Subject: Sixty display androids for our event fleet

Hello,

We staff and equip trade fairs, and we build and repair our own field equipment. We now need a life-size female display android on a wheeled base, 60 a year. It greets visitors, talks, looks at them and gestures. An attendant is always near.

It has to raise an arm overhead and straight out sideways, wave, bow, turn at the waist and move its fingers. Each hand may hold a prop of 0.2 kg. Visitors will touch the hands, so a straight finger pushed back with 10 N at its tip must survive. From a metre away the face should pass for a human one, with eyes, lids, brows and mouth moving.

It drives upright through doors 2.0 m high and 0.8 m wide, over 5 mm carpet edges in both directions, and up 1:12 ramps, at 0.4 m/s or more. It often works on a stage, so it must notice the edge and stop by itself. The base may take up 750 by 600 mm on the floor. The whole machine may weigh 70 kg, and for transport the figure must lift off the base and unplug without being opened above the feet.

The supply is 24 V, to suit our chargers. We reckon with an average draw of 180 W and need 3 hours of running, then a full charge overnight, within ten hours. It is used indoors only, IP20.

The attendant needs a stop button on the machine and a radio stop. After a stop nothing may move until somebody resets it, and raised arms must not drop when power fails.

The coverings of face and hands get dirty and torn. Our technicians must be able to change them at the venue with hand tools and no glue.

Regards,
Head of equipment

---

**1. The loads behind the gestures**

I estimate 56 kg complete, so 549 N on the floor. An arm weighs about 1.7 kg. Held out straight with its prop it loads the shoulder with 1.4 (upper arm) + 1.5 (forearm) + 1.1 (hand) + 1.1 (prop) = 5.1 N m. A full bow with both arms forward is the waist's worst case. Ramps, carpet edges and the stage edge size the base.

**2. Legs that only stand**

Jointed legs would add no gesture that the brief asks for. Each joint would need a motor or a lock just to keep her upright all day. So the legs are rigid: two steel tubes, 30 x 2, welded between sole plates and a hip plate, with shells round them. A 65 N push at the shoulder gives 65 × 1.235 / 2 = 40 N m at each tube's foot, or 35 MPa on 1,155 mm³. The corner feet that she still needs let a push reach 109 N, which gives 67 N m or 58 MPa.

**3. Keeping two driven wheels on the floor**

- Two driven wheels and one castor always touch the ground, but in a triangle 400 mm wide and 417 long no point lies more than 126 mm from an edge. Four castors, swivelled inward, give 196 - 23 = 173 mm.
- With four castors, fixed driven wheels fail at the foot of a ramp: the axle hangs 192 × 225 / 417 / 12 = 8.6 mm off the floor.
- So each 165 mm hub motor sits in a sprung arm that drops 11.8 mm and rises 9.7.

The spring gives 1.92 N/mm × 48 mm = 92 N on a 325 mm lever against the axle's 250, so 120 N. With the motor's own 30 N each tyre carries 150 N. At a friction of 0.7 the pair grips with 210 N, or about 166 N when braking ahead, because the arm's reaction then unloads the tyres. Rated torque gives 2 × 7 / 0.0825 = 170 N. The ramp takes 46 N and a 5 mm edge an estimated 130 N at most.

**4. Seeing the stage edge**

Braking with all 166 N would stop her from 0.5 m/s in 56 × 0.5² / (2 × 166) = 42 mm, but it can lift a pair of castors. So she does 0.4 m/s, at 278°/s, and 107 N stop her in the same distance: 56 × 0.4² / (2 × 107) = 42 mm. The wheel driver is set to brake no harder. The wheels' power-off brakes, which close only at a standstill or when the power is cut, have 107 × 0.0825 / 2 = 4.4 N m each. The drop sensors look down 98 mm ahead of the front castors' contact and 91 mm behind the rear ones', once the castors trail. That leaves 49 mm, or 0.12 s, to react. Four more look slantwise past the corners. Eight ultrasonic sensors and a lidar watch for people.

**5. A waist that turns, bows and lets the harness through**

A servo on the turning axis would block the cables. I put it aside, with a 28-tooth pinion on a 56-tooth gear, and keep a bore of at least 32 mm. A crossed roller bearing, 55 x 120 x 15, carries the body. A dowel meets a lug at 34° each way, so nobody can wind up the harness by hand.

The bow needs about 18 N m: 10 from the arms, the rest from the overhang of shoulders, chest and head. A shoulder servo is rated 9, so a worm servo does it, rated 20 and 35 at its peak. It locks itself when power fails. A soft gaiter closes the waist, because a rigid band under the chest's hem would trap fingers.

**6. Arms: torque from servos, moment in bearings**

| Joint | Needs, N m | Rated / stall |
|---|---|---|
| Shoulder swing, lift | 5.1 | 9 / 18 |
| Arm twist, elbow bent | 1.7 | 2.5 / 5 |
| Elbow | 1.7 | 3 / 6 |
| Forearm twist | 0.2 | 0.7 / 1.5 |
| Wrist | 0.3 | 0.7 / 1.5 |
| Neck nod, in a full bow | 1.1 | 1.5 / 3.1 |

With the arm out sideways the swing shaft also sees 5.1 + 19 N × 0.054 m = 6.1 N m of tilting moment. A bare servo horn shouldn't carry that. Two 6805 bearings, 7 mm between centres, take it as about 870 N each. The twist joints are built the same way. The upper arm is a 22 x 1 stainless tube: the full 18 N m gives 54 MPa. The shoulder yoke, lift cradle and elbow yoke, which bear stall torque, are bent S355. Each fork is 0.5 mm wider than its servo and takes a shim, so its screws don't pull the legs in.

**7. Hands and face that can be undressed**

Tendons from the forearm would change length as the wrist bends. Instead each finger has a linear servo in the palm: 40 N × 5.5 mm = 0.22 N m, or about 1.9 N at the tip of a straight finger, since links curl the outer segments with it. A finger pushed back with 10 N puts 150 N into its link and rests on a heel: (10 × 78 + 150 × 2.5) / 6.7 = 172 N on 18 mm², under 10 MPa. The knuckle's pin then takes about 250 N on 9 mm² of nylon, or 28 MPa. Printed nylon has a strength of about 48 MPa, and the link, 2 x 1 mm, buckles at about 225 N.

Face and hands are soft silicone. Eight micro servos move eyes, lids, brows and mouth corners, and a larger one the jaw. The face skin presses onto six barbed studs and buttons onto the skull at six points under the wig. The gloves are clamped by the forearm sleeves.

**8. Stopping, and losing power**

The stop button and the radio stop both open the contactor that feeds the wheels and the 12 V converter. A relay keeps it open until the computer enables it and the reset button is pressed. When 12 V fails, another relay lays the arm motors on a resistor, so they brake and the arms sink.

The converter gives 30 A. All servos stalled would take about 63 A, so the controller limits the sum.

**9. Making sixty a year**

- *Body shells, palms, finger segments, skull:* printed in nylon powder. There are dozens of shapes, and most moulds would run only 60 to 120 times a year. Shell walls are 2.5 mm.
- *Chassis, deck, plates, links:* laser-cut. Forks are also bent.
- *Base shell:* ABS, vacuum-formed with sloping sides, then routed.
- *Housings, shafts, neck:* milled or turned, with bored or reamed seats.
- *Hip plate:* cut from thicker plate and faced after welding, since the welds would warp a finished bearing seat.
- *Skins and gaiter:* silicone, pressed between two mould halves over a plug.
- *Bought:* motors, servos, bearings, castors, sensors, battery, computer, wig.

**10. Assembly and service**

1. Fit wheel units, castors, electronics and battery to the open chassis, and plug them in.
2. Add posts, skirts, cover, rails and foot plate.
3. Bolt on the leg frame with eight M8. Run power up the left leg and data up the right.
4. Add the waist's bearing, gears and turntable, then bend servo and chest frame, and last the lower band and the gaiter.
5. Build the neck, close the shells of legs and chest, and fit the collar, which can't pass over the head.
6. Build arms, hands and head outward. The gloves go on before the forearm sleeves close on them, face skin and wig last. Set the zeros and test the stop circuit.

For transport, the harness unplugs at two couplings beside the hatch under the service panel. The foot shells come off to reach the M8 screws. The battery comes out downward on its belly plate.

**11. Check against the brief**

- Doors: met; 544 mm wide with arms hanging, 1.80 m to the crown and about 1.84 m over the hair ornament.
- Footprint: met, 656 x 544 mm over bumpers and fenders; the corner feet will take the width up to the full 600.
- Mass: 56 kg estimated, without the arm brakes, gaiters and corner feet to come; to be weighed.
- Speed: met, 0.4 m/s, with nothing to spare.
- Ramp, 5 mm edges: met by calculation, 46 N and 130 N against about 166 N of grip; to be tested on worn tyres.
- Stage edge: not shown yet. Sensors, bus, computer and wheel driver together must react within 0.12 s, which has to be worked out from their data, then tested on worn tyres.
- Arm gestures, waist turn: met; swing to 175°, lift to 95°, turn 30° each way.
- Fingers: drawn to curl 80° at the knuckle; how far 0.22 N m bends them against the gloves is to be tested.
- Bow: reaches 20°, but takes about 18 of the servo's rated 20 N m; to be worked out again with the weight of arm brakes and gaiters.
- Prop: the joints carry it; the fingers' hold is to be tested.
- 10 N on a fingertip: met by calculation for the finger. At the wrist it makes up to 1.75 N m, more than that servo's stall torque, so the wrist gives way; to be tested. Unless the maker vouches for its gears under that load, the wrist needs a slip clutch.
- Human look and expression: to be tested on visitors.
- Talking, looking at visitors: loudspeakers, microphone, camera and moving head and eyes are drawn; to be tried in a noisy hall.
- Running time: met if the draw holds; 720 Wh / 180 W = 4 h. The 180 W is to be measured.
- Charging: 30 Ah / 4 A = 7.5 h, which leaves 2.5 of the ten hours for the slower end of the charge. Met if the buyer's chargers give 4 A and suit a lithium-ion pack; that has to be asked.
- IP20: to be tested.
- Stop and reset: missed in part. The drives stay off until the reset, but raised arms sink after a stop. Swing, lift, arm twist and elbow need power-off brakes. Room for them in the close-fitting forks is still to be found, and their weight has to go into the torques of arms and waist. Whether forearm twist, wrist and neck stay put by friction alone is to be tested; if not, they need brakes too. The stop button sits only 0.2 m above the floor, where ISO 13850 recommends 0.6 to 1.7 m, so a place higher up has to be found.
- Arms at power loss: missed; they sink, at an estimated speed under 60°/s; to be tested. The same brakes must cure it.
- Figure off the base, coverings changed without glue: met.
- Cost: not costed.

Of these points I accept only the fourth as it is; the others stay open until mended:

- A push of about 549 × 0.173 / 1.455 = 65 N at the shoulder tips her, and less once she leans on her springs. Castors set out to the full 600 mm would add only a sixth. The attendant must keep people from leaning on her. She also needs four corner feet within the 600 mm, lowered whenever she stands: 549 × 0.29 / 1.455 = 109 N, still to be tried with someone leaning. If a stop catches her driving, they stay up until the reset, and 65 N still tips her. So it does at a stage edge, where a foot may hang in the air; she has to back away before she stands there. For both cases the buyer has to say whether the attendant's guard is enough.
- Hard stops can lift a pair of castors, so ordinary starts and stops are ramped, and the hardest stop is held to 107 N; whether the castors then stay down has to be worked out from the weighed centre of gravity, and is to be tested. Down a 1:12 ramp the slope takes 46 N of that, and she needs 56 × 0.4² / (2 × 61) = 73 mm. Of the rear drop sensors' 91 mm that leaves 18 mm, or 0.045 s, to react to an edge there; to be tested. If that is too short, she must go down at 0.3 m/s, which leaves 91 - 41 = 50 mm, or 0.17 s.
- The arms have no holding brakes, and the open forks at shoulder and elbow can pinch. Soft gaiters like the waist's must cover them; their drag on the servos has to be measured.
- The gloves are moulded with the wrist bent 32°. A straight wrist stretches them more than a straight mould would.
- Neck skin and gloves touch the parts inside before nod, wrists and thumbs reach their ends. Either those parts are cut back, or the controller has to stop the joints short.

The model that follows has no corner feet, arm brakes or arm gaiters yet, and all three hold up its release, as does the stop button's low place. I still have to work out how the feet are driven and where they fit, where the brakes go, and how gaiters can follow 205° of swing, from 30° behind her to 175°, and an elbow bent by 110°. Once all three are in, I'll cut the power with both arms up, lean on her from every side, probe the forks for gaps that take a finger, and stop her hard on the flat and down a ramp.

design.py (build123d, millimetres) builds the pieces and their assembly, and ends with product, the parts list, where each made piece names the folder of its shop programs. Its other words: bodies: what moves as one, the first standing still; joins: how the copies of a body hold; joints: a tree, each at 0 in the pose drawn; stops: copies that meet at the end of a range; loops: pins that close a linkage; couples: gears, screws, belts and cables; rolls: how it runs on the floor; springs: their two ends; cables: drawn only; order: each copy with the way it comes from, and how far; show: about six seconds of the product at work; along: threaded on before the wire is fixed; bends: pressed aside as the other moves; yearly: how many are made in a year; spec: the ratings, loads, sizes and flows of such a product; drives: what moves each axis; tools: tool points with their payload. Part 1 of 6:

FILE: design.py
"""Life-size display android with rigid legs on a wheeled base."""

import functools
import math
from bisect import bisect
from collections import defaultdict, namedtuple
from contextlib import contextmanager

from build123d import *


X, Y, Z = Vector(1, 0, 0), Vector(0, 1, 0), Vector(0, 0, 1)
ADD, CUT, CLIP = Mode.ADD, Mode.SUBTRACT, Mode.INTERSECT
BOTH = (1, -1)
SIDES = {"left": 1, "right": -1}  # the robot's own left is +x
FAR = (-2000, 2000)
WALL = 2.5  # printed shells

POSE = {
    "left": dict(swing=34, lift=29, twist=45, elbow=47, roll=-55, wrist=32),
    "right": dict(swing=-3, lift=56, twist=45, elbow=72, roll=-48, wrist=32),
    "head": dict(nod=0, tilt=5, turn=38),
}

# Screws in metal are set with medium thread locker. Thread -> pitch, clearance hole; kind -> thread -> head diameter, head height, key
THREADS = {2: (0.4, 2.4), 2.5: (0.45, 2.9), 3: (0.5, 3.4), 4: (0.7, 4.5), 5: (0.8, 5.5), 6: (1, 6.6), 8: (1.25, 9)}
BEARING_PRESS, METAL_PRESS, PLASTIC_PRESS, RUBBER_PRESS = 0.01, 0.02, 0.05, 0.4  # interference; spring pins and ribbed plugs are drawn as they sit
NUTS = {"M2.5": (5, 2), "M3": (5.5, 1.5), "M16": (19, 3), "M18": (24, 3)}  # across flats, height
CLIP_T, CLIP_W, CLIP_REACH = 1.2, 8, {4: 8, 7: 13, 15: 14}  # P-clips: from the screw to a cable of each diameter
PILOTS = {2.2: (1.7, 2.5), 2.9: (2.3, 3.3)}  # thread-forming screw -> pilot hole, clearance hole
HEADS = {
    "ISO4762": {2: (3.8, 2, 1.5), 2.5: (4.5, 2.5, 2), 3: (5.5, 3, 2.5), 4: (7, 4, 3), 5: (8.5, 5, 4), 6: (10, 6, 5), 8: (13, 8, 6)},
    "ISO7380": {2.5: (4.7, 1.4, 1.5), 3: (5.7, 1.65, 2), 4: (7.6, 2.2, 2.5), 5: (9.5, 2.75, 3), 6: (10.5, 3.3, 4), 8: (14, 4.4, 5)},
    "ISO7045": {2: (4, 1.6, 1.5)},
    "TAPPING": {2.2: (4.2, 1.8, 1.5), 2.9: (5.5, 2.4, 2)},
}
Servo = namedtuple("Servo", "long wide high horn proud circle thread boss")  # flat case, on each side a horn with a centring boss; the axis is wide / 2 from one end
Round = namedtuple("Round", "d long horn proud circle thread front rear boss")  # front, rear: bolt circles of the case
Bearing = namedtuple("Bearing", "bore outside wide land")  # land: outside of the inner ring
Channel = namedtuple("Channel", "inside sheet wide leg corner bend")  # a bent U; bend: its inside radius
Tube = namedtuple("Tube", "d wall long")
Drilling = namedtuple("Drilling", "at along d depth kind")
Bead = namedtuple("Bead", "z half_width rise")  # runs all round a body

SERVOS = {
    "Bend": Servo(88, 44, 60, 40, 5, 30, 4, 6),
    "Large": Servo(65, 32, 48, 28, 4, 18, 3, 5),
    "Medium": Servo(46, 28, 34, 22, 3, 14, 2.5, 4),
    "Small": Servo(34, 20, 24, 17, 3, 10, 2, 2.5),
}
FACE_HOLES = {"Large": ((24, 44), (12, -12)), "Medium": ((28, -10), (10, -10)), "Small": ((12, 21), (7, -7))}  # from the axis toward the long end; across
SIDE_HOLES = {"Bend": ((36, 58), (20, -20)), "Large": ((28, 40), (12, -12)), "Medium": ((16, 26), (7, -7)), "Small": ((12, 19), (4, -4))}
LEAD_IN, STUD, BOARD_T = 0.5, 6, 1.6
BOSS_H, BOSS_PLAY, DOWEL_PLAY = 1.5, 0.2, 0.02  # a horn's boss, and its play in a fork's slot; the play of a dowel or boss in a reamed hole
PAIR_PLAY, CASE_PAIR_PLAY = 0.06, 0.1  # of two dowels in two reamed holes, and in a servo's case; the screws beside them carry the working torque by friction
SHIM_T = 0.5  # a fork is bent this much wider than its servo; the shim is picked from 0.2 to 0.8 thick to suit it
BOARDS = {  # length, width, holes, screw
    "Power board": (120, 80, ((-55, -35), (55, -35), (55, 35), (-55, 35)), 3),
    "Hub board": (110, 76, ((-45, -33), (45, -33), (45, 33), (-45, 33)), 3),
    "Servo board": (78, 28, ((-27, 0), (27, 0)), 2.5),
}
BRANCHES, BRANCH_PITCH = {  # the hub board's outlets: amperes with all their servos stalled, and of the fuse
    "left swing": (6, 7), "left lift": (8.5, 10), "left forearm": (6.2, 7), "bend": (8, 10), "head": (6.3, 7), "turn": (6, 7),
    "right forearm": (6.2, 7), "right lift": (8.5, 10), "right swing": (6, 7),
}, 12
SOCKETS = {  # where each cable is plugged in
    "Power board": {"battery": (-8, -20), "contactor": (-34, -20), "wheels": (-42, 24), "converter": (-24, 24), "switch": (8, 0), "computer": (40, -24),
                    "stop": (2, 33), "reset": (15, 33), "coil": (28, 33), "radio": (46, 0), "control": (55, 16), "charger": (24, 0)},
    "Hub board": {"power": (0, -25), "data": (31, 33), "lamp": (-16, -32), "left neck": (-14, 33), "right neck": (14, 33),
                  **{branch: (BRANCH_PITCH * (k - 4), 20.5) for k, branch in enumerate(BRANCHES)}},
    "Servo board": {"bus": (17, -8.9), "wrist": (-35, -7), **{k: (7.5 * (k - 3.5), 10) for k in range(8)}},
}

# Main heights and lengths
DECK_Z, SOLE_Z, BEND_Z, SHOULDER_Z, NECK_Z, EYE_Z = 180, 208, 1200, 1455, 1565, 1702
WAIST_Y, NECK_Y = -20, 8
SHOULDER_X, UPPER_ARM, FOREARM = 162, 255, 230

# Outer bodies: z, middle x, half width, front y, back y, fullness
FOOT = ((208, 72, 37, -156, 92, 3, 0.14), (220, 72, 38, -157, 93, 2.9, 0.14), (234, 72, 37, -146, 92, 2.7, 0.12), (247, 71, 35, -108, 90, 2.5, 0.08),
        (262, 71, 34, -52, 87, 2.3, 0.03), (282, 70, 34, -12, 84, 2.2, 0), (308, 70, 32, 6, 80, 2.2, 0), (340, 70, 30, 10, 77, 2.2, 0))
LEG = ((330, 70, 30, 10, 77, 2.2, 0), (400, 70, 31, 7, 78, 2.2, 0), (470, 70, 35, 0, 82, 2.2, 0), (537, 71, 43, -10, 88, 2.2, -0.05), (588, 72, 48, -19, 87, 2.2, -0.05),
       (635, 71, 47, -27, 76, 2.3, 0), (685, 69, 45, -35, 63, 2.4, 0), (740, 70, 46, -42, 60, 2.4, 0), (800, 71, 49, -50, 60, 2.3, 0), (855, 76, 56, -60, 63, 2.3, 0),
       (910, 82, 63, -68, 68, 2.3, 0), (958, 85, 67, -72, 74, 2.3, 0), (1004, 85, 68, -74, 76, 2.3, 0), (1066, 80, 63, -76, 66, 2.3, 0), (1112, 74, 55, -72, 44, 2.3, 0),
       (1131, 72, 51, -66, 32, 2.3, 0))
KNEE_PADS = ((712, 27, 54, 6), (812, 9, 14, 4))  # z, half width, half height, rise
THIGH_EDGE = ((0, 926), (30, 927), (60, 936), (88, 957), (108, 990), (120, 1035), (123, 1080), (119, 1116))  # x, z
PELVIS = ((968, 0, 20, -42, 40, 3, 0), (978, 0, 32, -58, 58, 3, 0), (1000, 0, 48, -74, 76, 3, 0), (1030, 0, 70, -89, 86, 3, 0), (1062, 0, 96, -103, 87, 3, 0),
          (1068, 0, 100, -105, 86, 3, 0), (1100, 0, 114, -104, 76, 2.9, 0), (1133, 0, 119, -101, 60, 2.8, 0))
BANDS = {
    "lower": ((1140, 0, 125, -107, 64, 2.7, 0), (1146, 0, 125, -107, 64, 2.7, 0), (1156, 0, 119, -103, 60, 2.7, 0), (1180, 0, 110, -98, 54, 2.6, 0), (1201, 0, 101, -93, 47, 2.6, 0)),
    "middle": ((1150, 0, 121, -109, 63, 2.6, 0), (1186, 0, 119, -108, 62, 2.6, 0), (1194, 0, 114, -104, 58, 2.6, 0), (1212, 0, 105, -99, 52, 2.6, 0), (1246, 0, 93, -92, 38, 2.6, 0)),
    "upper": ((1204, 0, 110, -106, 57, 2.6, 0), (1232, 0, 108, -104, 55, 2.6, 0), (1240, 0, 103, -100, 51, 2.6, 0), (1256, 0, 97, -98, 44, 2.6, 0), (1272, 0, 88, -96, 16, 2.6, 0), (1292, 0, 70, -90, -20, 2.6, 0)),
}
HEMS = {  # height of the hem, and its wave as (x, rise)
    "middle": (1183, ((0, -13), (16, -11), (66, 14), (100, 4), (130, 0))),
    "upper": (1229, ((0, -10), (14, -8), (60, 10), (92, 3), (130, 0))),
    "chest": (1252, ((0, 31), (30, 30), (56, 8), (78, -6), (104, 2), (130, 4))),
}
CHEST = ((1200, 0, 108, -112, 60, 2.6, 0), (1255, 0, 108, -112, 60, 2.6, 0), (1263, 0, 107, -109, 59, 2.6, 0), (1298, 0, 112, -109, 63, 2.7, 0), (1340, 0, 117, -106, 72, 2.8, 0),
         (1390, 0, 120, -100, 79, 3, 0), (1440, 0, 120, -85, 79, 3.2, 0), (1475, 0, 120, -71, 74, 3.2, 0), (1500, 0, 119, -57, 67, 3, 0), (1514, 0, 116, -46, 62, 2.4, 0),
         (1523, 0, 96, -38, 59, 2.1, 0), (1534, 0, 68, -30, 55, 2, 0))
BUST = (60, 1376, 56, 54, 82, 30)  # x, z, half width, reach down, reach up, rise
COLLAR = ((1486, 0, 84, -72, 82, 2.2, 0), (1510, 0, 80, -58, 72, 2.2, 0), (1532, 0, 73, -49, 64, 2.1, 0), (1546, 0, 61, -45, 61, 2, 0), (1564, 0, 53, -43, 60, 2, 0))
COLLAR_HEM = ((-76, 1524), (-62, 1508), (-36, 1495), (0, 1490), (36, 1495), (62, 1508), (76, 1524))  # x, z
COLLAR_EDGE = ((20, -78), (39, -52), (60, -28), (69.5, 4), (60, 37), (47, 56), (33, 90))  # x, y: it stops short of a feather edge
COLLAR_RIM = ((-80, 1510), (-52, 1519), (-38, 1534), (-18, 1553), (5, 1560), (40, 1561), (95, 1561))  # y, z
CAP = ((-102, 0, 39, -39, 39, 2.1, 0), (-75, 0, 41, -39.5, 39.5, 2.2, 0), (-45, 1, 44, -40, 40, 2.5, 0), (-15, 1, 45, -40, 40, 2.6, 0), (4, 0, 41, -38, 38, 2.6, 0),
       (20, 0, 33, -31, 31, 2.6, 0), (31, 0, 23, -23, 23, 2.6, 0), (37, 0, 10, -11, 11, 2.4, 0))
CAP_EDGE = ((-40, 28), (0, 29, 20), (21, 23, 6), (21, 0, 20), (2, -22, 20), (-8, -56, 40), (-14, -80, 8), (14, -84, 20), (30, -97, 20), (60, -97), (60, 60), (-40, 60))  # x, z
ARM_SLEEVE = ((-242, 0, 30, -30, 30, 2.3, 0), (-200, 0, 32, -33, 33, 2.2, 0), (-150, 0, 35, -35.5, 35.5, 2.1, 0), (-114, 0, 35, -35, 35, 2, 0))
ELBOW_ARCH = ((-50, -197), (-26, -203), (-10, -222), (6, -235), (50, -238))  # y, z
FORE_SLEEVE = ((-218, 0, 25, -21, 21, 2.3, 0), (-180, 0, 27, -24, 24, 2.2, 0), (-120, 0, 31, -30, 30, 2.1, 0), (-70, 0, 33, -33, 33, 2, 0), (-35, 0, 31, -31, 31, 2, 0))
PALM_SKIN = ((-108, 2, 31, -4, 6, 3, 0), (-101, 1, 37, -10, 12, 3.4, 0), (-88, 0, 40, -12, 15, 3.6, 0), (-65, 0, 39, -14, 16, 3.4, 0), (-40, 0, 36, -17, 17, 3.1, 0),
             (-20, 0, 29, -18, 17, 2.8, 0), (-4, 0, 24, -17, 17, 2.6, 0), (8, 0, 22, -17, 17, 2.4, 0), (16, 0, 22, -18, 18, 2.3, 0), (22, 0, 22, -18.5, 18.5, 2.3, 0), (52, 0, 22, -18.5, 18.5, 2.3, 0))

# Lines in the shells, as (x, z) on the left front
LINE_DEEP, LINE_WIDE = 0.7, 1.8
CHEST_LINES = (((9, 1437), (33, 1451), (66, 1456), (96, 1447), (108, 1437)), ((18, 1414), (34, 1428), (55, 1436)), ((21, 1332), (29, 1323), (37, 1316)))
BREASTBONE, VENT_PANEL = ((0, 1390), (0, 1426), (0, 1462)), ((60, 1475), (55, 1481), (58, 1488), (76, 1490), (83, 1483), (79, 1476), (64, 1475))
THIGH_GILLS = tuple(((36, z), (50, z - 14)) for z in (864, 848, 832))
LEG_GROOVES = {"Thigh": (((126, 941), (114, 910), (99, 866), (90, 820), (92, 794)), *THIGH_GILLS), "Hip": (((118, 1059), (107, 1068)),)}
SHIN_CREASES = (((114, 562), (107, 550), (93, 510), (84, 460), (80, 390)), ((44, 634), (47, 583), (47, 534), (44, 480)))
HIP_ARC = ((-37, 1028), (-29, 1015), (-3, 1009), (23, 1015), (31, 1028))  # y, z
ELBOW_LINE = (12, 13.6)  # its span above the elbow's arch
HEM_BEADS = {name: Bead(level + 3, 2.8, 1.4) for name, (level, *_) in {**HEMS, "lower": BANDS["lower"][0]}.items()}
WELT, WRIST_LINE, CAP_RIDGE = (215, 216.4), (-214, -212.6), (19, 22)  # spans of z

# Head, about the neck's axis at eye level
HEAD = ((-216, 0, 47, -47, 47, 2, 0), (-198, 0, 47, -47, 47, 2, 0), (-168, 0, 45, -45, 45, 2, 0), (-135, 0, 45, -45, 45, 2, 0), (-116, 0, 45, -46, 46, 2, 0), (-109, 0, 45, -55, 47, 2, -0.08),
        (-104, 0, 45, -70, 48, 2, -0.25), (-95, 0, 47, -77, 50, 2, -0.21), (-80, 0, 55, -79, 55, 2.1, -0.11), (-60, 0, 63, -82, 65, 2.25, -0.02), (-35, 0, 68, -81, 79, 2.4, 0.02),
        (-8, 0, 69, -79, 88, 2.5, 0), (16, 0, 69, -81, 91, 2.5, 0), (40, 0, 66, -78, 88, 2.4, 0), (62, 0, 57, -66, 77, 2.2, 0), (79, 0, 41, -45, 58, 2.1, 0), (89, 0, 16, -14, 26, 2, 0))
NOSE = ((-46, 0, 9), (-42, 2, 9), (-38, 11, 9), (-33, 17, 9), (-27, 15, 8), (-14, 8, 7), (0, 3, 7), (14, 0, 8))  # z, rise, half width
FEATURES = (  # x, z, half width, half height, rise
    (12, -36, 5, 5, 7),  # wings of the nose
    (6, -57, 12, 3.5, 4),  # upper lip
    (5, -66, 11, 4, 4),  # lower lip
    (24, -61, 5, 5, -1.5),  # corners of the mouth
    (0, -76, 15, 4, -1),  # hollow under the lip
    (0, -92, 16, 10, 2),  # chin
    (38, -32, 18, 18, 4.5),  # cheeks
    (17, -1, 7, 9, -6),  # inner corners of the eyes
    (36, 0, 12, 10, 3.5),  # eyelids
    (33, 17, 18, 6, 1.5),  # brow ridges
)
EAR = ((-27, 0, 2, -7, 0, 2, 0), (-22, 0, 4, -11, 5, 2.4, 0), (-8, 0, 5, -13, 11, 2.6, 0), (10, 0, 5, -14, 16, 2.6, 0), (21, 0, 4, -10, 14, 2.4, 0), (27, 0, 2, -2, 7, 2, 0))
EAR_AT, EAR_FLARE = (70, 4, -22), 30
HAIR = ((-80, 0, 57, -70, 62, 2.2, 0), (-55, 0, 70, -80, 80, 2.3, 0), (-25, 0, 79, -84, 95, 2.4, 0), (15, 0, 81, -85, 102, 2.4, 0), (42, 0, 77, -80, 99, 2.3, 0),
        (66, 0, 66, -66, 87, 2.2, 0), (86, 0, 47, -45, 65, 2.1, 0), (98, 0, 14, -12, 24, 2, 0))
HAIRLINE = ((-100, 74), (-64, 67), (-50, 44), (-36, 20), (-20, 6), (-4, 12), (16, 11), (28, -8), (28, -42), (36, -66), (70, -74), (120, -74))  # y, z


# Base
DECK_HALF = ((132, -340), (222, -286), (248, -220), (248, 125), (237, 193), (205, 246), (128, 272))  # from the nose to the tail
BASE_X, NOSE_Y, TAIL_Y = DECK_HALF[2][0], DECK_HALF[0][1], DECK_HALF[-1][1]
CHASSIS_Z, CHASSIS_T, DECK_T = 72, 8, 4
FLOOR_Z, ROOF_Z = CHASSIS_Z + CHASSIS_T, DECK_Z - DECK_T
SHELL_Z, SHELL_T, SHELL_OUT, SHELL_CORNER, SHELL_EDGE = 132, 2.6, (5, 9), 25, 5  # out from the deck at the top and at the hem
NOTCH, NOTCH_Z = ((66, NOSE_Y - 20), (24, NOSE_Y + 24, 8)), 142
SKIRT_T, SKIRT_R, SKIRT_SPAN, FENDER_Y = 2, 28, (55, 136), (-114, 64)
FENDER_SLOT = (18, 45)  # in its top, beside the shell: how far out it reaches, half its length
BUMPER, BUMPER_Z, BUMPER_R, BUMPER_SHORT = Tube(20, 1.5, None), 121, 40, 12
SONARS, SONAR_D, SONAR_HOLE = ((0, 0.9), (1, 0.55)), 18, 18.5  # side of the outline from the nose, share of its length
REAR_SONARS = ((5, 0.5), (7, 0.15))  # toward the flanks and astern
# Four drop sensors look straight down at nose and tail, and four look slantwise past the castors, wider than the tyres. At any angle to a stage's edge
# one of them sees it 90 or more of travel before a wheel gets there
DROP_SENSORS = ((85, -315), (-85, -315), (135, 245), (-135, 245))
CORNER_SENSOR_AT, CORNER_HEADING, CORNER_SLANT = (-18, 53), 35, 50  # from a castor's axis, outward in x and y; degrees from x, and from straight down
CORNER_SENSOR, CORNER_SEAT, CORNER_SCREWS, CORNER_HOLE = (12, 28, 6), (-4, -11), ((-14,), (-7, 7)), (3, 12)  # its size; x, z of its back; x and diameter of its lead's hole
HEM_ARCH = (90, 50, SHELL_Z + 4)  # the shell's hem steps up across the nose: half length, diameter of its run-outs, z
AXLE_Y, TRACK, WHEEL_D, WHEEL_W, AXLE_D, AXLE_FLAT = -25, 400, 165, 46, 16, 7
AXLE_CAP, CAP_T, CAP_GAP = 28, 10, 0.5  # the cap bears on the axle's flat alone, and stays a gap off the arm
ARM_X, ARM_PIVOT, BUSH_D, BLOCK_T = (140, 170), (-275, 94), 16, 14.5
PIVOT_D, PIVOT_PLAY, PIVOT_END_D, END_FLOAT = 12, 0.04, 10, 0.5
SPRING_Y, SPRING_SPAN, SPRING_D, SPRING_WIRE, SPRING_COILS, SPRING_FREE, SPRING_STOP, GUIDE_HOLE = 50, (106, 166), 24, 2.2, 12, 108, 119, 13
SPRING_PLAY = 2  # between the coil's bore and its post
# The springs put half of the robot's weight on the two tyres; the castors carry the rest
SPRING_TRAVEL, TAIL_T = (-2.7, 2.22), 10  # degrees: the wheel drops 11.8 and rises 9.7; a sill of 10 under two castors takes 5.5, and either end of a 1:12 ramp 8.7
WHEEL_WINDOW = ((TRACK / 2 - 24, TRACK / 2 + 24), (AXLE_Y - 26, AXLE_Y + 26))  # in the shell, under the deck, for the risen tyre
CASTORS, CASTOR_D, CASTOR_TRAIL, CASTOR_HOLES = ((196, -240), (-196, -240), (196, 177), (-196, 177)), 50, 23, 48
RAIL_X, RAIL_Y, RAIL_W, RAIL_H, SLOT_FLOOR, SLOT_LIP = 115, (-217, 185), 40, 20, 8, 3
POST_D, POST_YS = 20, (-190, -15, 160)
FOOT_PLATE, FOOT_PLATE_T, FOOT_BOLT_YS, CROSS_YS = ((-124, 124), (-158, 70)), 8, (-145, -110, 20, 55), (-149, 20)
LEG_X, ANKLE_Y = 70, 50
HARNESS_HOLE, GROMMET_H = 22, 40  # a rubber sleeve lines the way from under the deck into each leg
PANEL, PANEL_T, PANEL_HOLE, STOP_AT, POWER_AT, CHARGE_Z = ((-90, 90), (80, 243)), 2, 16.2, (22, 205), (-45, 214), 96
PANEL_SCREWS, TAIL_UNITS = ((-78, 78), (104, 231)), {"Charge socket": 92, "Reset button": -92}  # x in the back skirt
DECK_HATCH, SHELL_HATCH, HATCH_R = ((-68, 68), (88, 230)), ((-86, 86), (86, 238)), 8  # under the panel: the way to fuses and plugs
BATTERY, STRAP_YS, STRAP_T, STRAP_W, STRAP_FOOT = ((-100, 100), (-262, -92), (0, 80)), (-235, -145), 1.5, 24, 24
BATTERY_WELL, BELLY, BELLY_T, BELLY_SCREWS = ((-101.5, 101.5), (-263.5, -88)), ((-106, 106), (-279, -28)), 3, ((-80, 0, 80), (-271, -36))  # the pack comes out downward
PLUG_BAY = (74, -45)  # x, y: the well's corner that lets the pack's plug and slack lead follow it
LIDAR_Y, LIDAR_LIFT, LIDAR_HOLES, LIDAR_R, LIDAR_FOOT = -308, 50, 46, 28, 4
TRAY_LIFT, TRAY_RING = NOTCH_Z - FLOOR_Z - LIDAR_LIFT - LIDAR_FOOT, (2.5, 7)  # its floor over the lidar's foot; width and height of its ring
UNITS = {  # length, width, height, place on the chassis
    "Computer": (120, 110, 50, (0, -25)),
    "Wheel driver": (140, 80, 32, (0, 222)),
    "Converter 12 V": (74, 74, 32, (180, 112)),
    "Contactor": (46, 40, 46, (-180, 112)),
    "Amplifier": (44, 60, 22, (-208, -178)),
    "Radio stop": (44, 60, 22, (208, -178)),
}
UNIT_EAR, POWER_BOARD_AT = (12, 2), (0, 108)
COUPLING_AT, SIGNAL_COUPLING, POWER_COUPLING = (80, 112), (15, 80), (20, 44, 12)  # the figure unplugs here, on both sides of the hatch

# Legs and pelvis
LEG_TUBE, LEG_LEAN, LEG_OUTLET = Tube(30, 2, None), 3.5, (1056, 16, 40)  # outlet: z, width and length of the slot, which passes an XT60 plug on edge
SOLE_T, SOLE_BOLTS, HIP_Z, HIP_T, HIP_BORE = 12, ((-11, 11), (-85, -45)), 1086, 6, 93
LEG_SHELLS = {"Foot": (300,), "Shin": (390, 600), "Thigh": (835, 905), "Knee": (700,), "Hip": (986,)}  # z of the ribs
KNEE_Z, KNEE_SEAM = 646, ((-100, 790), (-34, 788), (-8, 752), (14, 742), (120, 742))  # y, z
INSTEP_Y, HIP_SINK, SHIN_RIB = -48, 2, 16
GRILLE, GRILLE_TURN, SPEAKER = (56, -48, 961), 25, (36, 17)  # the loudspeaker's face, turned inward
GRILLE_HOLE, GRILLE_PITCH, GRILLE_SLANT = 5, (7, 10.5), 35  # the pitch between the rows, and along them
PELVIS_SCREWS = ((-97, 1098), (97, 1098), (0, 980))  # x, z

# Waist and chest
SLEW, SLEW_CIRCLES, SLEW_DOWELS = Bearing(55, 120, 15, 82), (65, 105), (90, 200, 340)  # three dowels round the outer ring centre it
MODULE, GEAR_TEETH, PINION_TEETH, GEAR_W, BACKLASH, GEAR_Z, PINION_HUB = 1.5, 56, 28, 10, 0.1, 1072, 5
HUB_D, HUB_BORE, HUB_FLOOR, HUB_PILOT, TABLE_Z, TABLE_T = 74, 36, 8, 3, 1140, 4
PINION_Y = WAIST_Y + MODULE * (GEAR_TEETH + PINION_TEETH) / 2
SLEW_Z = HIP_Z + HIP_T
# A dowel in the waist gear's hub meets a lug in the hip plate's bore a little past each end of the range, so that the harness can't be wound up
WAIST_TURN, WAIST_OVERRUN = 30, 4
STOP_PIN, STOP_PIN_Z, STOP_LUG = (6, 20, HIP_BORE / 2 - 1), HIP_Z + 1, (10, SLEW.land / 2 + 1)  # the dowel's diameter, length and reach; a lug's width and inner radius
PILLAR_X, PILLAR_Y, BAND_RIB = 74, -22, (1150, 1164)
BAND_SEAM, BAND_SCREW_X = PILLAR_Y + 10, 100  # the lower band's seam, behind its pillars
# The middle and upper bands are one soft gaiter, which gives way to a finger under the chest's hem. That hem stays 25 off the rigid lower band all through the bow
BAND_RIM_Z, GAITER_LIP, GAITER_MOUTH = BANDS["lower"][-1][0], 7, ((-54, 54), (-68, 40))
CHEST_PLATE_T, CHEST_PLATE = 4, ((29, 1226), (29, 1272), (50, 1305), (78, 1388), (113, 1410), (113, 1488))  # x, z
ARMHOLE = ((-33, 33), (1398, 1496))
CHEST_MOUNTS, CHEST_SCREWS = ((-66, 66), (1402, 1472)), ((-100, 1305), (100, 1305), (-107, 1378), (107, 1378))  # x, z
CHEST_CLEARANCE = 3.6  # ISO 273 coarse, for the screws between the two printed shells
WINDOW = ((-19, 1334), (0, 1339), (19, 1334), (0, 1376))
COLLAR_BORE = 102
COLLAR_SCREWS = ((19, -57, 1504), (51, -29, 1527), (30, 60, 1526))
WAIST_CLIP, SHOULDER_CLIPS = (3, 1246), {"lift": (100, 1429), "forearm": (86, 1404)}  # x, z where the harness is gripped beside a joint
HUB_BOARD_Z, CAMERA_Z, CAMERA_Y, CAMERA_EARS = 1350, 1470, -60, (-34, 34)
CHEST_HOLES, CHEST_HOLE_D, LENS_REACH = (18, 52), 3.5, 12.8  # the lens's snout stands in its hole, 0.5 under the chest's face

# Arms
BEARINGS = {"Shoulder": Bearing(25, 37, 7, 28.8), "Arm": Bearing(20, 32, 7, 23.8), "Forearm": Bearing(15, 24, 5, 17.9)}  # 6805, 6804, 6802
ROUND_SERVOS = {"Arm": Round(46, 36, 22, 3, 14, 2.5, 39, 20, 5), "Forearm": Round(36, 34, 17, 3, 10, 2, 30, 22, 4)}
TWIST_SERVOS = {"Shoulder": SERVOS["Large"], **ROUND_SERVOS}
LIP, SHAFT_COLLAR, SPIGOT = 2, 3, (5, 1.5)  # the housing's lip; the shaft's collar, and its pilot's diameter and length
CASE_BOSS, CASE_BOSS_PLAY = 2, 0.06  # the centring boss on a round servo's face enters the housing's bearing seat
SHAFT_DOWELS = {"Shoulder": (3, 24), "Arm": (2.5, 22), "Forearm": (2, 18)}  # two through each shaft carry its torque: at the shoulder's 18 N m, 1000 N or 141 MPa each
FRAME_GAP = SERVOS["Bend"].wide  # between the chest plates
SWING_FACE, HOUSING_SPAN, HOUSING_SCREWS = 97, (-50, 30), (-34, 24)  # x of the swing servo's face; its housing, up from the axis
CHANNELS = {
    "Waist bracket": Channel(70 + SHIM_T, 4, 52, 78, 26, 4),
    "Shoulder yoke": Channel(56 + SHIM_T, 3, 32, 57, 16, 6),
    "Lift cradle": Channel(32 + SHIM_T, 2.5, 40, 31, 5, 4),
    "Elbow cradle": Channel(28 + SHIM_T, 1.5, 30, 23, 4, 1.5),
    "Elbow yoke": Channel(40 + SHIM_T, 2, 26, 43, 13, 3),
    "Wrist cradle": Channel(20 + SHIM_T, 1, 22, 17.5, 3, 1),
    "Wrist yoke": Channel(30 + SHIM_T, 1.5, 18, 26, 9, 1.5),
}
YOKES = {"Waist bracket": "Bend", "Shoulder yoke": "Large", "Elbow yoke": "Medium", "Wrist yoke": "Small"}  # forks on a servo's horns
CRADLES = {"Lift cradle": "Large", "Elbow cradle": "Medium", "Wrist cradle": "Small"}  # forks on its case
LIFT_WEB, ELBOW_WEB, WRIST_WEB = 53, 30, 17  # from each axis to the inside of the web below it
LINKS = {"Arm": Tube(22, 1, 105), "Forearm": Tube(18, 1, 118)}
FLANGE_T, FLANGE_RIM = 3, 3
CUFF_D, CUFF_SPAN, CUFF_FLOOR = 70, (-112.5, -52), 2
CUFF_EDGE = ((-50, -84), (-18, -80, 14), (-4, -54, 4), (50, -54), (50, 0), (-50, 0))  # x, z
SLEEVES = {"Arm": (ARM_SLEEVE, (-160, -186)), "Forearm": (FORE_SLEEVE, (-98, -186))}  # body, z of the ribs
RIB, SEAM = 8, 0.3  # ribs that clamp a tube; half the gap between two shells
FOREARM_SLOT = (-142, -118)
HAND_BOARD_AT = (0, -11, -142)

# Left hand, from the wrist's axis: fingers along -z
KNUCKLES = {  # place; degrees of spread, and of turn about the finger
    "index": ((27, 0, -92), 2.5, 0),
    "middle": ((9, 0, -97), 0.5, 0),
    "ring": ((-9, 0, -93), -1.5, 0),
    "little": ((-27, 0, -82), -4, 0),
    "thumb": ((42, -13, -72), 20, -50),
}
SEGMENTS = (37, 23, 18)
LINK_PIN = (3, 3)  # a link's pin from its joint: across the finger, and toward the wrist
PUSH_PIN = (5.5, 4.6)  # the same for the servo's cross pin, with the finger straight
SLIT, TONGUE, CHEEK, FINGER_D = 0.7, 3, (3.3, 5), 14  # half widths; the joints lie within this diameter
KNUCKLE_W, JOINT_EYE, LINK_EYE, CHEEK_FILLET = 12, 5.6, 4.6, 1.5
HEEL = (-1.5, 5, 8.4)  # y and span of z where a straight finger's heel bears on the palm, so that a push backward doesn't load the servo
JOINT_PIN, SMALL_PIN, PIN_PLAY = 2, 1.5, 0.3
FINGER_SERVO = ((-5, 5), (1, 10), (10, 46))
FINGER_SCREW_Z, FINGER_STROKE, FINGER_LINK_T = 49, 10, 1
HAND_SKIN, SKIN_PLAY, SKIN_SEAT = 1.2, 0.05, (-23, -19)
# The sleeve's halves squeeze the glove's cuff onto a ring, and its beaded hem locks behind their rib. The skin slides on the palm's collar,
# so the 21 that the wrist's whole range draws out spread over the 120 from cuff to knuckles
GLOVE_HEM, GLOVE_BEAD, CUFF_GRIP, CUFF_SQUEEZE, CUFF_RING_T = 32, 1, (24, 30), 0.2, 1.4
FINGER_ROOM = ((0, -79.5), (5.8, -79.5, 5), (7.1, -62, 20), (7.2, -30), (7.2, 8), (0, 8))  # radius, z, corner
THUMB_ROOM = ((0, -61.5), (6.6, -61.5, 6), (7.6, -36, 30), (8.2, -18, 40), (11.8, 6, 30), (11.8, 47, 8), (8, 57, 8), (2, 66), (0, 66))
THUMB_PARTING = ((46, -250), (46, -140), (40, -92), (39, -85), (34, -70), (28, -40), (27, -18), (24, -8), (120, -8), (120, -250))  # x, z: where the glove's mould line steps to the thumb

# Neck
NECK_BLOCK_Z, ANCHOR = 1488, (41, 1450)  # top of the block; y, z of the push rods' lower balls
# The skin's round neck hangs free in the collar and turns with the head, so nothing wrings it. At the front it is tucked in by 30, of which a full nod draws out 20
NECK_HEM = -201
FORK, FORK_W, FORK_DEEP, CROSS_PIN = (7, 11), 6, 14, 4  # inside and outside of the universal joint's ears; their half width
TILT_PIN, CROSS_PLAY, HORN_ROOM = 3, 0.05, (22.5, 3.5)
EYE_PIN, LID_PIN = 2, 3
# The cradle and the lids turn on ground pins in reamed bushes, which are glued in on a mandrel: each rocks by 0.12 at most at the eye, against the lid's gap of 0.5
EYE_BUSH_D, EYE_BUSH_PLAY, GLUE_GAP, EYE_HUB_D = 4.5, 0.03, 0.1, 8
EYE_HUBS, BRACKET_EAR, CARRIER_EAR = {"Cradle": (-4, 4), "Lid": (6.5, 12.5)}, (4.1, 6.3), (12.6, 16.4)  # spans of x
PLATFORM_T, ROD_X, ROD_BACK, BALL_D, BALL_W = 6, 18, 20, 8, 10
ROD_LENGTH = math.hypot(NECK_Z - ANCHOR[1], ANCHOR[0] - NECK_Y - ROD_BACK)

# Head mechanism, about the neck's axis at eye level
HEAD_BASE = (-80, -68)
PLATE_X, PLATE_T = 24, 2
HEAD_PLATE = ((-17, -80), (17, -80), (40, -60), (50, -20), (46, 52), (-38, 52), (-38, 22), (-32, 18), (-32, -10), (-36, -14), (-36, -29), (-53, -34), (-53, -52), (-22, -56))  # y, z
HEAD_SPACERS, SKULL_SCREWS, SKULL_SPLIT, SKULL_Z = ((12, 30), (38, -42)), {"front": (-14, 4), "back": (20, 38)}, 12, (-46, 46)  # z of the rim and of the screws
FACE_SKIN, SKULL_WALL = 2.5, 2
# Under the wig the skin is slit from crown to nape and buttoned onto the skull. Unbuttoned, it peels forward off its studs and bares the skull's screws
SKIN_SLIT, SKIN_BUTTONS, BUTTON = (3, -55, 10), ((-12, 12), (-4, 18, 38)), (4, 8, 1.5)  # width, z and y of its ends; x, z; a button's stem, head and its height
SKIN_STUD, SKIN_BOSS = ((4, 2), (6.5, 2.5), (3, 4)), 11  # diameter and top of a stud's stem, barb and tip; the diameter of the skin's boss round it
CHIN_Y, CHIN_STUDS = -71, ((-6, 6), (-75.5,))
EYE_X, EYE_Y, EYE_D, IRIS_D, EYE_TAIL, TAIL_Z = 31, -58, 28, 12.5, 19, (4.5, 7.5)
LID_GAP, LID_T, LID_SPAN, LID_LEVER = 0.5, 0.9, (21, 122), (16, 113)  # degrees up from straight ahead; the lever's length and angle
LID_ARCH = (3, 4.5, (2.5, 22))  # the lid's link arches over the tie bar's end: its width, its rise, and its span behind the lid's pivot
EYE_OPENING = (((17.5, -1.5), (24, 4.6), (32, 6.6), (39, 4.8), (45, 1)), ((45, 1), (39, -4.2), (31, -5.8), (24, -4.5), (17.5, -1.5)))  # x, z
EYEBROW = (((15, 15), (26, 19), (40, 20.5), (52, 15)), ((52, 15), (40, 18), (26, 16), (15, 15)))
MOUTH = (((-22, -61), (-8, -60.6), (0, -61), (8, -60.6), (22, -61)), ((22, -61), (10, -62.4), (0, -62.8), (-10, -62.4), (-22, -61)))
JAW_AT, TEETH_Y, TEETH_R, TEETH_H = (6, -52), -53, 20, 9
MICRO_CASE, MICRO_EARS, MICRO_EAR_T, HORN, HORN_Z = ((-16.7, 6.1), (-6.1, 6.1), (-15.9, 6.8)), (-19.2, 8.6), 2.5, 16, (12.3, 14.8)
LINK_X, LINK_T, LINK_PLAY = PLATE_X + PLATE_T + HORN_Z[1], 1, 0.15
LINK_BUSH, LINK_HOLE, LINK_W = (2.3, 3.4, 5, 2), 3.6, 5.8  # the bush's bore, outside, flange and height
FACE_SERVOS = {"brow": (-25, 32, 0), "lid": (-18, 0, 120), "tilt": (-23, -20, 0), "mouth": (-28, -40, -16)}  # y, z of the axis; the horn's angle
PAN_Y, PAD_AT, PAD_WAY = EYE_Y + EYE_TAIL + HORN, (32, -43, -7), (0.4, -0.9, 0.1)
BUN, TUFT = (-36, 88, 2), ((-160, 84, 10), (-164, 96, 38), (-132, 80, -10), (-116, 92, 52), (-92, 76, -28), (-80, 88, 52), (-140, 64, 28))
SIDE_LOCK = ((52, -27, 58), (73, -30, -80), 46)
ORNAMENT_AT, PETALS = (22, -18, 93), ((10, 54, 12), (8, 46, 38), (5, 38, 66))  # count, length, degrees up


# ---------------------------------------------------------------- Features


def block(xs, ys, zs):
    """A box between two values on each axis."""
    low, high = zip(*(sorted(span) for span in (xs, ys, zs)))
    return Solid.make_box(*(b - a for a, b in zip(low, high)), Plane(low))


def rod(start, way, length, d):
    return Solid.make_cylinder(d / 2, length, Plane(start, z_dir=way))


def ball(centre, d, pole=Z):
    return Solid.make_sphere(d / 2, Plane(centre, z_dir=pole))


def spot(axis, level, u, v):
    """The point at a level along an axis; u and v lie on the other two, in the order x, y, z."""
    return Vector({"x": (level, u, v), "y": (u, level, v), "z": (u, v, level)}[axis])


def disc(axis, centre, d, span):
    return rod(spot(axis, min(span), *centre), spot(axis, 1, 0, 0), abs(span[1] - span[0]), d)


def outline(points, radius=0):
    """A closed wire through (point, corner radius or None)."""
    corners = []
    for k, (here, r) in enumerate(points):
        r = radius if r is None else r
        back, on = ((points[i % len(points)][0] - here).normalized() for i in (k - 1, k + 1))
        half = math.radians(back.get_angle(on)) / 2
        leg = r / math.tan(half)
        corners.append([here + back * leg, here + (back + on).normalized() * (r / math.sin(half) - r), here + on * leg] if leg > 1e-3 else [here])
    edges = []
    for this, following in zip(corners, corners[1:] + corners[:1]):
        if len(this) == 3:
            edges.append(Edge.make_three_point_arc(*this))
        if (following[0] - this[-1]).length > 1e-6:
            edges.append(Edge.make_line(this[-1], following[0]))
    return Wire(edges)


def prism(axis, corners, span, radius=0):
    """A polygon of (u, v) or (u, v, corner radius), extruded along an axis."""
    wire = outline([(spot(axis, span[0], *c[:2]), c[2] if len(c) > 2 else None) for c in corners], radius)
    return Solid.extrude(Face(wire), spot(axis, span[1] - span[0], 0, 0))


def oblong(us, vs):
    return [(us[0], vs[0]), (us[1], vs[0]), (us[1], vs[1]), (us[0], vs[1])]


def pad(axis, us, vs, span, radius=0):
    return prism(axis, oblong(us, vs), span, radius)


def bar(axis, a, b, width, span):
    """A bar with round ends about a and b, extruded along an axis."""
    a, b = Vector(*a), Vector(*b)
    along = (b - a).normalized() * (width / 2)
    across = Z.cross(along)
    return prism(axis, [(p.X, p.Y) for p in (a - along - across, b + along - across, b + along + across, a - along + across)], span, width / 2)


def scoop(axis, curve, corners, span):
    """A smooth curve, closed by straight lines through the corners, extruded along an axis."""
    points = [spot(axis, span[0], *p) for p in curve]
    rest = [points[-1], *(spot(axis, span[0], *p) for p in corners), points[0]]
    wire = Wire([Edge.make_spline(points), *(Edge.make_line(a, b) for a, b in zip(rest, rest[1:]))])
    return Solid.extrude(Face(wire), spot(axis, span[1] - span[0], 0, 0))


def turned(profile):
    """A profile of (radius, z) or (radius, z, corner radius), revolved about z."""
    return Solid.revolve(Face(outline([(Vector(p[0], 0, p[1]), p[2] if len(p) > 2 else 0) for p in profile])), 360, Axis.Z)


def both_ways(half):
    return (-half, half)


def sided(side, span):
    return tuple(side * v for v in span)


def symmetric(half):
    """An outline from its half at +u."""
    return [*half, *((-p[0], *p[1:]) for p in reversed(half) if p[0])]


def bolt_circle(d, count=4, start=45, centre=(0, 0)):
    turns = [math.radians(start + 360 * k / count) for k in range(count)]
    return [(centre[0] + d / 2 * math.cos(t), centre[1] + d / 2 * math.sin(t)) for t in turns]


def grid(us, vs):
    return [(u, v) for u in us for v in vs]


def on(axis, level, points):
    return [spot(axis, level, *p) for p in points]


def grown(corners, by):
    """An anticlockwise polygon with its sides moved outward."""
    points, out = [Vector(*c) for c in corners], []
    for k, here in enumerate(points):
        a, b = (here - points[k - 1]).normalized().cross(Z), (points[(k + 1) % len(points)] - here).normalized().cross(Z)
        out.append(tuple(here + (a + b) * (by / (1 + a.dot(b))))[:2])
    return out


# ---------------------------------------------------------------- Sculpted bodies


def blend(rows, at):
    """The row at a value of the first column, on curves through all rows that never overshoot them."""
    at = min(max(at, rows[0][0]), rows[-1][0])
    k = min(bisect([r[0] for r in rows], at), len(rows) - 1) - 1
    step = rows[k + 1][0] - rows[k][0]
    t = (at - rows[k][0]) / step

    def slope(i, column):
        p, q = ((rows[j + 1][column] - rows[j][column]) / (rows[j + 1][0] - rows[j][0]) for j in (max(i - 1, 0), min(i, len(rows) - 2)))
        return 2 * p * q / (p + q) if p * q > 0 else 0

    return [(1 + 2 * t) * (1 - t) ** 2 * rows[k][c] + t * t * (3 - 2 * t) * rows[k + 1][c] + step * t * (1 - t) * ((1 - t) * slope(k, c) - t * slope(k + 1, c)) for c in range(1, len(rows[0]))]


def bell(distance, width):
    return math.exp(-((distance / width) ** 2))


def ramp(value, start, end):
    t = min(max((value - start) / (end - start), 0), 1)
    return t * t * (3 - 2 * t)


def section(rows, z, count, crowd, bead=None):
    """Points round the section at z, from the middle of the back; crowd draws them toward the front."""
    centre, half, front, back, power, egg = blend(rows, z)
    swell = bead.rise * bell(z - bead.z, bead.half_width) if bead else 0
    half, front, back = half + swell, front - swell, back + swell
    points = []
    for k in range(count):
        turn = 2 * math.pi * k / count
        turn += crowd * math.sin(turn)
        reach = (abs(math.sin(turn)) ** power + abs(math.cos(turn)) ** power) ** (-1 / power)
        u, v = -reach * math.sin(turn), reach * math.cos(turn)
        points.append((centre + half * u * (1 - egg * v), (front + back) / 2 + v * (back - front) / 2, z))
    return points


def levels(rows, step):
    """Heights that lie a step apart along the surface; the step may depend on the height."""
    fine = [rows[0][0] + (rows[-1][0] - rows[0][0]) * k / 600 for k in range(601)]
    sizes, run = [blend(rows, z)[1:4] for z in fine], [0]
    for k in range(600):
        rise = math.hypot(fine[k + 1] - fine[k], 0.7 * max(abs(b - a) for a, b in zip(sizes[k], sizes[k + 1])))
        run.append(run[-1] + rise / (step(fine[k]) if callable(step) else step))
    count = round(run[-1])
    marks = [(bisect(run, s := run[-1] * k / count) - 1, s) for k in range(count)]
    return [fine[i] + (fine[i + 1] - fine[i]) * (s - run[i]) / (run[i + 1] - run[i]) for i, s in marks] + [fine[-1]]


@functools.cache
def body(rows, inset=0.0, shut=(False, False), sculpt=None, step=14, count=24, crowd=0.0, bead=None):
    """A smooth solid through rows of (z, middle x, half width, front y, back y, fullness, widening toward the front).
    sculpt moves each point of it. With an inset it is the room inside, which runs out past an end that isn't shut."""
    spacing = (lambda z: min(step, bead.half_width / 3 + abs(z - bead.z) / 3)) if bead else step
    rings = [[Vector(sculpt(*p) if sculpt else p) for p in section(rows, z, count, crowd, bead)] for z in levels(rows, spacing)]
    if inset:
        moved = []
        for i, ring in enumerate(rings):
            below, above = rings[max(i - 1, 0)], rings[min(i + 1, len(rings) - 1)]
            moved.append([p - (ring[(k + 1) % count] - ring[k - 1]).cross(above[k] - below[k]).normalized() * inset for k, p in enumerate(ring)])
        for end, inward in ((0, 1), (-1, -1)):  # the ends stay flat
            a, b, c = (rings[end][k * count // 3] for k in range(3))
            normal = (b - a).cross(c - a).normalized() * inward
            moved[end] = [p + normal * ((inset if shut[end] else -abs(inset)) - (p - a).dot(normal)) for p in moved[end]]
        rings = moved
    return Solid.make_loft([Wire([Edge.make_spline(ring, periodic=True, parameters=list(range(count + 1)))]) for ring in rings])


def line_on(form, course, deep=LINE_DEEP, side=1, axis="y"):
    """A V that follows a course on a form's front, or with axis x on its left flank. It cuts a groove; with a negative depth it adds a ridge."""
    level = {"x": 300, "y": -300}[axis]
    curve = Edge.make_spline([spot(axis, level, side * u, v) for u, v in course])
    count = 3 * len(course)
    hits = [form.find_intersection_points(Axis(curve @ (k / count), spot(axis, -level, 0, 0)))[0] for k in range(count + 1)]
    sections = []
    for k, (point, normal) in enumerate(hits):
        across = (hits[min(k + 1, count)][0] - hits[max(k - 1, 0)][0]).cross(normal).normalized() * LINE_WIDE
        sections.append(Wire.make_polygon([point - normal * deep, point + normal * deep + across, point + normal * deep - across]))
    return Solid.make_loft(sections)


def past_hem(sculpt, level):
    """All that lies beyond a skin's hem, which is at a level before the body is bent."""
    hem, further = (sculpt(0, 0, z) for z in (level, 2 * level))
    return rod(hem, further - hem, 60, 160)


def mirrored(piece):
    with BuildPart() as other:
        add(piece.mirror(Plane.YZ))
    return other.part


def screw_holes(piece):
    """Cuts the holes of all screws that the layout puts through or into this piece."""
    tools = defaultdict(list)
    for hole in HOLES[piece].values():
        tools[hole.kind].append(rod(hole.at, hole.along, hole.depth, hole.d))
        if hole.kind == "thread" and "bought" not in PIECES[piece]:
            pitch = THREADS[hole.d][0]
            tools["core"].append(rod(hole.at, hole.along, hole.depth + 2 * pitch, hole.d - pitch))
    for kind in tools.values():
        add(kind, mode=CUT)


def fork_section(size):
    """The U's corners. Its servo is centred on x = 0, so the leg at +x stands a shim further out."""
    half, t = size.inside / 2, size.sheet
    return [(x + SHIM_T / 2, *rest) for x, *rest in symmetric([(half + t, -t, size.bend + t), (half + t, size.leg + 1), (half, size.leg + 1), (half, 0, size.bend)])]

def fork_leg(piece):
    """The corners (y, z, radius) of a leg. A yoke's ends in a flared slot, which leads the horn's boss in and stops it on the axis."""
    size = CHANNELS[piece]
    w, end = size.wide / 2, size.leg
    if piece in CRADLES:
        return symmetric([(w, end, size.corner)])
    r, axis, back = (SERVOS[YOKES[piece]].boss + BOSS_PLAY) / 2, end - size.corner, -WAIST_Y * (piece == "Waist bracket")
    tip = [(y + back, z, radius) for y, z, radius in symmetric([(w, end, w - r - 2), (r + 1.5, end, 0), (r, end - 2.5, 0), (r, axis - r, r)])]
    return [(w, 16, 10), (back + w, 38, 15), *tip, (-w, 24, 15)] if back else tip  # the waist's legs lean back from its turning axis to its bending axis


def plate(piece, corners, thick, radius=0, holes=(), windows=()):
    """A flat plate on z = 0. holes: (centre, diameter); windows: (corners, corner radius)."""
    with BuildPart() as flat:
        add(prism("z", corners, (0, thick), radius))
        for centre, d in holes:
            add(disc("z", centre, d, (0, thick)), mode=CUT)
        for window, r in windows:
            add(prism("z", window, (0, thick), r), mode=CUT)
        screw_holes(piece)
    return flat.part


def revolved(piece, profile):
    with BuildPart() as round_piece:
        add(turned(profile))
        screw_holes(piece)
    return round_piece.part


def sleeve(outside, bore, length):
    with BuildPart() as ring:
        with BuildSketch():
            Circle(outside / 2)
            Circle(bore / 2, mode=CUT)
        extrude(amount=length)
    return ring.part


def tube(size):
    return sleeve(size.d, size.d - 2 * size.wall, size.long)


# ---------------------------------------------------------------- Standard parts and servos


@functools.cache
def make_screw(name):
    kind, size = name.split()
    d, length = map(float, size.lstrip("M").split("x"))
    head, high, key = HEADS[kind][d]
    tip = [(0.1 * d, -length), (d / 2, 0.8 * d - length)] if kind == "TAPPING" else [(0.38 * d, -length), (d / 2, 0.12 * d - length)]
    crown = {"ISO4762": [(0.5, 0.9), (0.46, 1)], "ISO7380": [(0.5, 0.15), (0.42, 0.58), (0.22, 1)]}.get(kind, [(0.5, 0.5), (0.32, 1)])
    with BuildPart() as screw:
        add(turned([(0, -length), *tip, (d / 2, 0), (head / 2, 0), *((r * head, z * high) for r, z in crown), (0, high)]))
        with BuildSketch(Plane.XY.offset(high)):
            if kind in ("TAPPING", "ISO7045"):
                Rectangle(1.4 * key, 0.3 * key)
                Rectangle(0.3 * key, 1.4 * key)
            else:
                RegularPolygon(key / 2, 6, major_radius=False)
        extrude(amount=-0.55 * high, mode=CUT)
    return screw.part


def make_spring_pin(d, length):
    """As it sits, squeezed by its hole."""
    r, lead = (d + PLASTIC_PRESS) / 2, d / 8
    with BuildPart() as pin:
        add(turned([(0.3 * d, 0), (r - lead, 0), (r, lead), (r, length - lead), (r - lead, length), (0.3 * d, length)]))
    return pin.part


def make_pin(d, length):
    with BuildPart() as pin:
        Cylinder(d / 2, length, align=(Align.CENTER, Align.CENTER, Align.MIN))
        chamfer(pin.edges().filter_by(GeomType.CIRCLE), d / 10)
    return pin.part


def make_nut(thread):
    flats, high = NUTS[thread]
    with BuildPart() as nut:
        with BuildSketch():
            RegularPolygon(flats / 2, 6, major_radius=False)
            Circle(float(thread[1:]) / 2, mode=CUT)
        extrude(amount=high)
    return nut.part


def make_cable_clip(d):
    centre, span = (CLIP_REACH[d], d / 2 + CLIP_T), both_ways(CLIP_W / 2)
    with BuildPart() as clip:
        add(prism("y", [(-4, 0), (centre[0] + centre[1], 0, centre[1]), (centre[0] + centre[1], 2 * centre[1], centre[1]), (centre[0] - centre[1], 2 * centre[1], centre[1]),
                        (centre[0] - centre[1], 2 * CLIP_T), (-4, 2 * CLIP_T)], span))
        add(disc("y", centre, d, span), mode=CUT)
        screw_holes(f"Cable clip {d}")
    return clip.part


def make_standoff(d, length):
    with BuildPart() as post:
        with BuildSketch():
            RegularPolygon({2.5: 5, 3: 5.5, 4: 7}[d] / 2, 6, major_radius=False)
        extrude(amount=length)
        add(disc("z", (0, 0), d, (-STUD, 0)))
        screw_holes(f"Standoff M{d:g}x{length}")
    return post.part


def make_board(piece):
    long, wide, holes, screw = BOARDS[piece]
    with BuildPart() as board:
        with BuildSketch():
            Rectangle(long, wide)
            with Locations(*holes):
                Circle(screw / 2 + 0.1, mode=CUT)
        extrude(amount=BOARD_T)
    return board.part


def make_servo_case(size):
    s = SERVOS[size]
    with BuildPart() as case:
        with BuildSketch():
            with Locations((s.wide / 2 - s.long / 2, 0)):
                RectangleRounded(s.long, s.wide, s.wide / 8)
            Circle(s.horn / 2 - 1.45, mode=CUT)
        extrude(amount=s.high / 2, both=True)
        add([block((4 - s.wide / 2, 9 - s.wide / 2), sided(k, (s.wide / 2 - 2, s.wide)), both_ways(s.high / 12)) for k in BOTH], mode=CUT)  # bus sockets, in and out
        screw_holes(f"{size} servo case")
    return case.part


def horn_face(s, z):
    """From the chamfered rim to the middle of the boss."""
    return [(s.horn / 2, z - LEAD_IN), (s.horn / 2 - LEAD_IN, z), (s.boss / 2, z), (s.boss / 2, z + BOSS_H - 0.3), (s.boss / 2 - 0.3, z + BOSS_H), (0, z + BOSS_H)]


def make_servo_output(size):
    s = SERVOS[size]
    half = [(s.horn / 2 - 1.5, s.high / 2 + 0.1), (s.horn / 2, s.high / 2 + 0.1), *horn_face(s, s.high / 2 + s.proud)]
    with BuildPart() as output:
        add(turned(half + [(r, -z) for r, z in reversed(half)]))
        screw_holes(f"{size} servo output")
    return output.part


def knee_relief(x, y, z):
    middle, _, front, back, *_ = blend(LEG, z)
    rise = sum(h * ramp((abs((x - middle) / w) ** 4 + abs((z - at) / t) ** 4) ** 0.25, 1 + 4 / w, 1 - 4 / w) for at, w, t, h in KNEE_PADS)
    return x, y - rise * (y < (front + back) / 2), z


def leg_step(z):
    return 22 - 17 * ramp(z, 570, 640) * ramp(z, 900, 835)


def leg_body(inset=0.0):
    return body(LEG, inset, step=24) if inset else body(LEG, sculpt=knee_relief, step=leg_step, count=40, crowd=0.55)


def hem_rise(name, x):
    return blend(HEMS[name][1], abs(x))[0]


def under_hem(name, span=both_ways(200)):
    """All that lies under a wavy hem."""
    level = HEMS[name][0]
    return scoop("y", [(x, level + hem_rise(name, x)) for x in range(-135, 136, 10)], [(135, level - 90), (-135, level - 90)], span)


@functools.cache
def band_body(name, inset=0.0):
    rows = BANDS[name]

    def wavy(x, y, z):
        level = HEMS[name][0]
        return x, y, z + hem_rise(name, x) * ramp(z, rows[0][0], level) * ramp(z, rows[-1][0], level + 8)

    return body(rows, inset, sculpt=wavy if name in HEMS else None, step=6, count=40, bead=None if inset else HEM_BEADS[name])


def chest_relief(x, y, z):
    at_x, at_z, half, down, up, rise = BUST
    forward, level = ramp(y, -20, -55), HEMS["chest"][0]
    wave = hem_rise("chest", x) * forward + hem_rise("chest", CHEST[0][2]) * (1 - forward)
    z += wave * ramp(z, CHEST[0][0], level) * ramp(z, level + 95, level + 8)
    reach = math.hypot((abs(x) - at_x) / half, (z - at_z) / (up if z > at_z else down))
    cup = max(1 - reach**2, 0) ** (0.85 + 0.9 * ramp(z, at_z - 20, at_z + 40))
    return x, y - rise * cup * forward, z


def chest_body(inset=0.0):
    return body(CHEST, inset, sculpt=chest_relief, step=7, count=64, crowd=0.45, bead=None if inset else HEM_BEADS["chest"])


def face_relief(x, y, z):
    height, width = blend(NOSE, z)
    rise = height * bell(x, width) + sum(h * bell(x - s * u, w) * bell(z - v, t) for u, v, w, t, h in FEATURES for s in BOTH)
    return x, y - rise * ramp(y, -20, -50), z


def socket_relief(x, y, z):
    """The hollows of the face, which its inside follows."""
    return x, y - sum(h * bell(x - s * u, w + 3) * bell(z - v, t + 3) for u, v, w, t, h in FEATURES if h < 0 for s in BOTH) * ramp(y, -20, -50), z


def face_step(z):
    return 8 - 5.6 * ramp(z, -135, -85) * ramp(z, 40, -20)


def head_body(inset=0.0):
    if inset:
        return body(HEAD, inset, (False, True), socket_relief if inset > 0 else None, 8, 36, 0.4)
    return body(HEAD, sculpt=face_relief, step=face_step, count=60, crowd=0.68)


def combed(x, y, z):
    """Locks that run back from a centre parting."""
    swell = 1 + 0.012 * math.cos(16 * math.atan2(x, z + 30)) * ramp(z, HAIR[-1][0], 80)
    return x * swell, y * swell, z


# ---------------------------------------------------------------- Base


def deck_outline(by=0):
    return grown(symmetric(DECK_HALF), by)


def corner_frame(castor):
    """Under the chassis beside a castor; x is the way that its drop sensor looks."""
    x, y = (math.copysign(1, v) for v in castor)
    heading = X.rotate(Axis.Z, CORNER_HEADING)
    return frame((castor[0] + x * CORNER_SENSOR_AT[0], castor[1] + y * CORNER_SENSOR_AT[1], CHASSIS_Z), Z, (x * heading.X, y * heading.Y, 0))


def make_chassis_plate():
    inner, outer = TRACK / 2 - WHEEL_W / 2 - 4, TRACK / 2 + WHEEL_W / 2 + 5
    well = [(ARM_X[0] - 14, -45), (inner, -45), (inner, -87), (outer, -87), (outer, 87), (inner, 87), (inner, 45), (ARM_X[0] - 14, 45)]
    (left, right), (front, back) = BATTERY_WELL
    pack = [(left, front), (right, front), (right, PLUG_BAY[1]), PLUG_BAY, (PLUG_BAY[0], back), (left, back)]
    windows = [(pack, 4), *(([(s * x, AXLE_Y + y) for x, y in well], 5) for s in BOTH)]
    leads = [(corner_frame(castor) * Pos(CORNER_HOLE[0], 0)).position for castor in CASTORS]
    holes = [(p, SONAR_HOLE) for p in DROP_SENSORS] + [((p.X, p.Y), CORNER_HOLE[1]) for p in leads]
    return plate("Chassis plate", deck_outline(), CHASSIS_T, SKIRT_R + 1, holes, windows)


def harness_holes():
    return [((s * LEG_X, ANKLE_Y), HARNESS_HOLE) for s in BOTH]


def make_deck():
    notch = [(-NOTCH[0][0] + 20, NOSE_Y), (-NOTCH[1][0], NOTCH[1][1]), NOTCH[1][:2], (NOTCH[0][0] - 20, NOSE_Y)]
    return plate("Deck", [(*p, 20) for p in deck_outline()] + notch, DECK_T, 8, harness_holes(), [(oblong(*DECK_HATCH), HATCH_R)])


def shell_form(inset=0.0, below=0.0, edge=SHELL_EDGE):
    """The base shell's outside, or with an inset the tool that it is formed over."""
    slope = (SHELL_OUT[1] - SHELL_OUT[0]) / (ROOF_Z - SHELL_Z)
    out = SHELL_OUT[1] + slope * below - inset
    hem = Face(outline([(p, None) for p in on("z", SHELL_Z - below, deck_outline(out))], SHELL_CORNER + out))
    with BuildPart() as form:
        extrude(hem, ROOF_Z - inset - SHELL_Z + below, Z, taper=math.degrees(math.atan(slope)))
        fillet(form.faces().sort_by(Axis.Z)[-1].edges(), edge - inset)
    return form.part
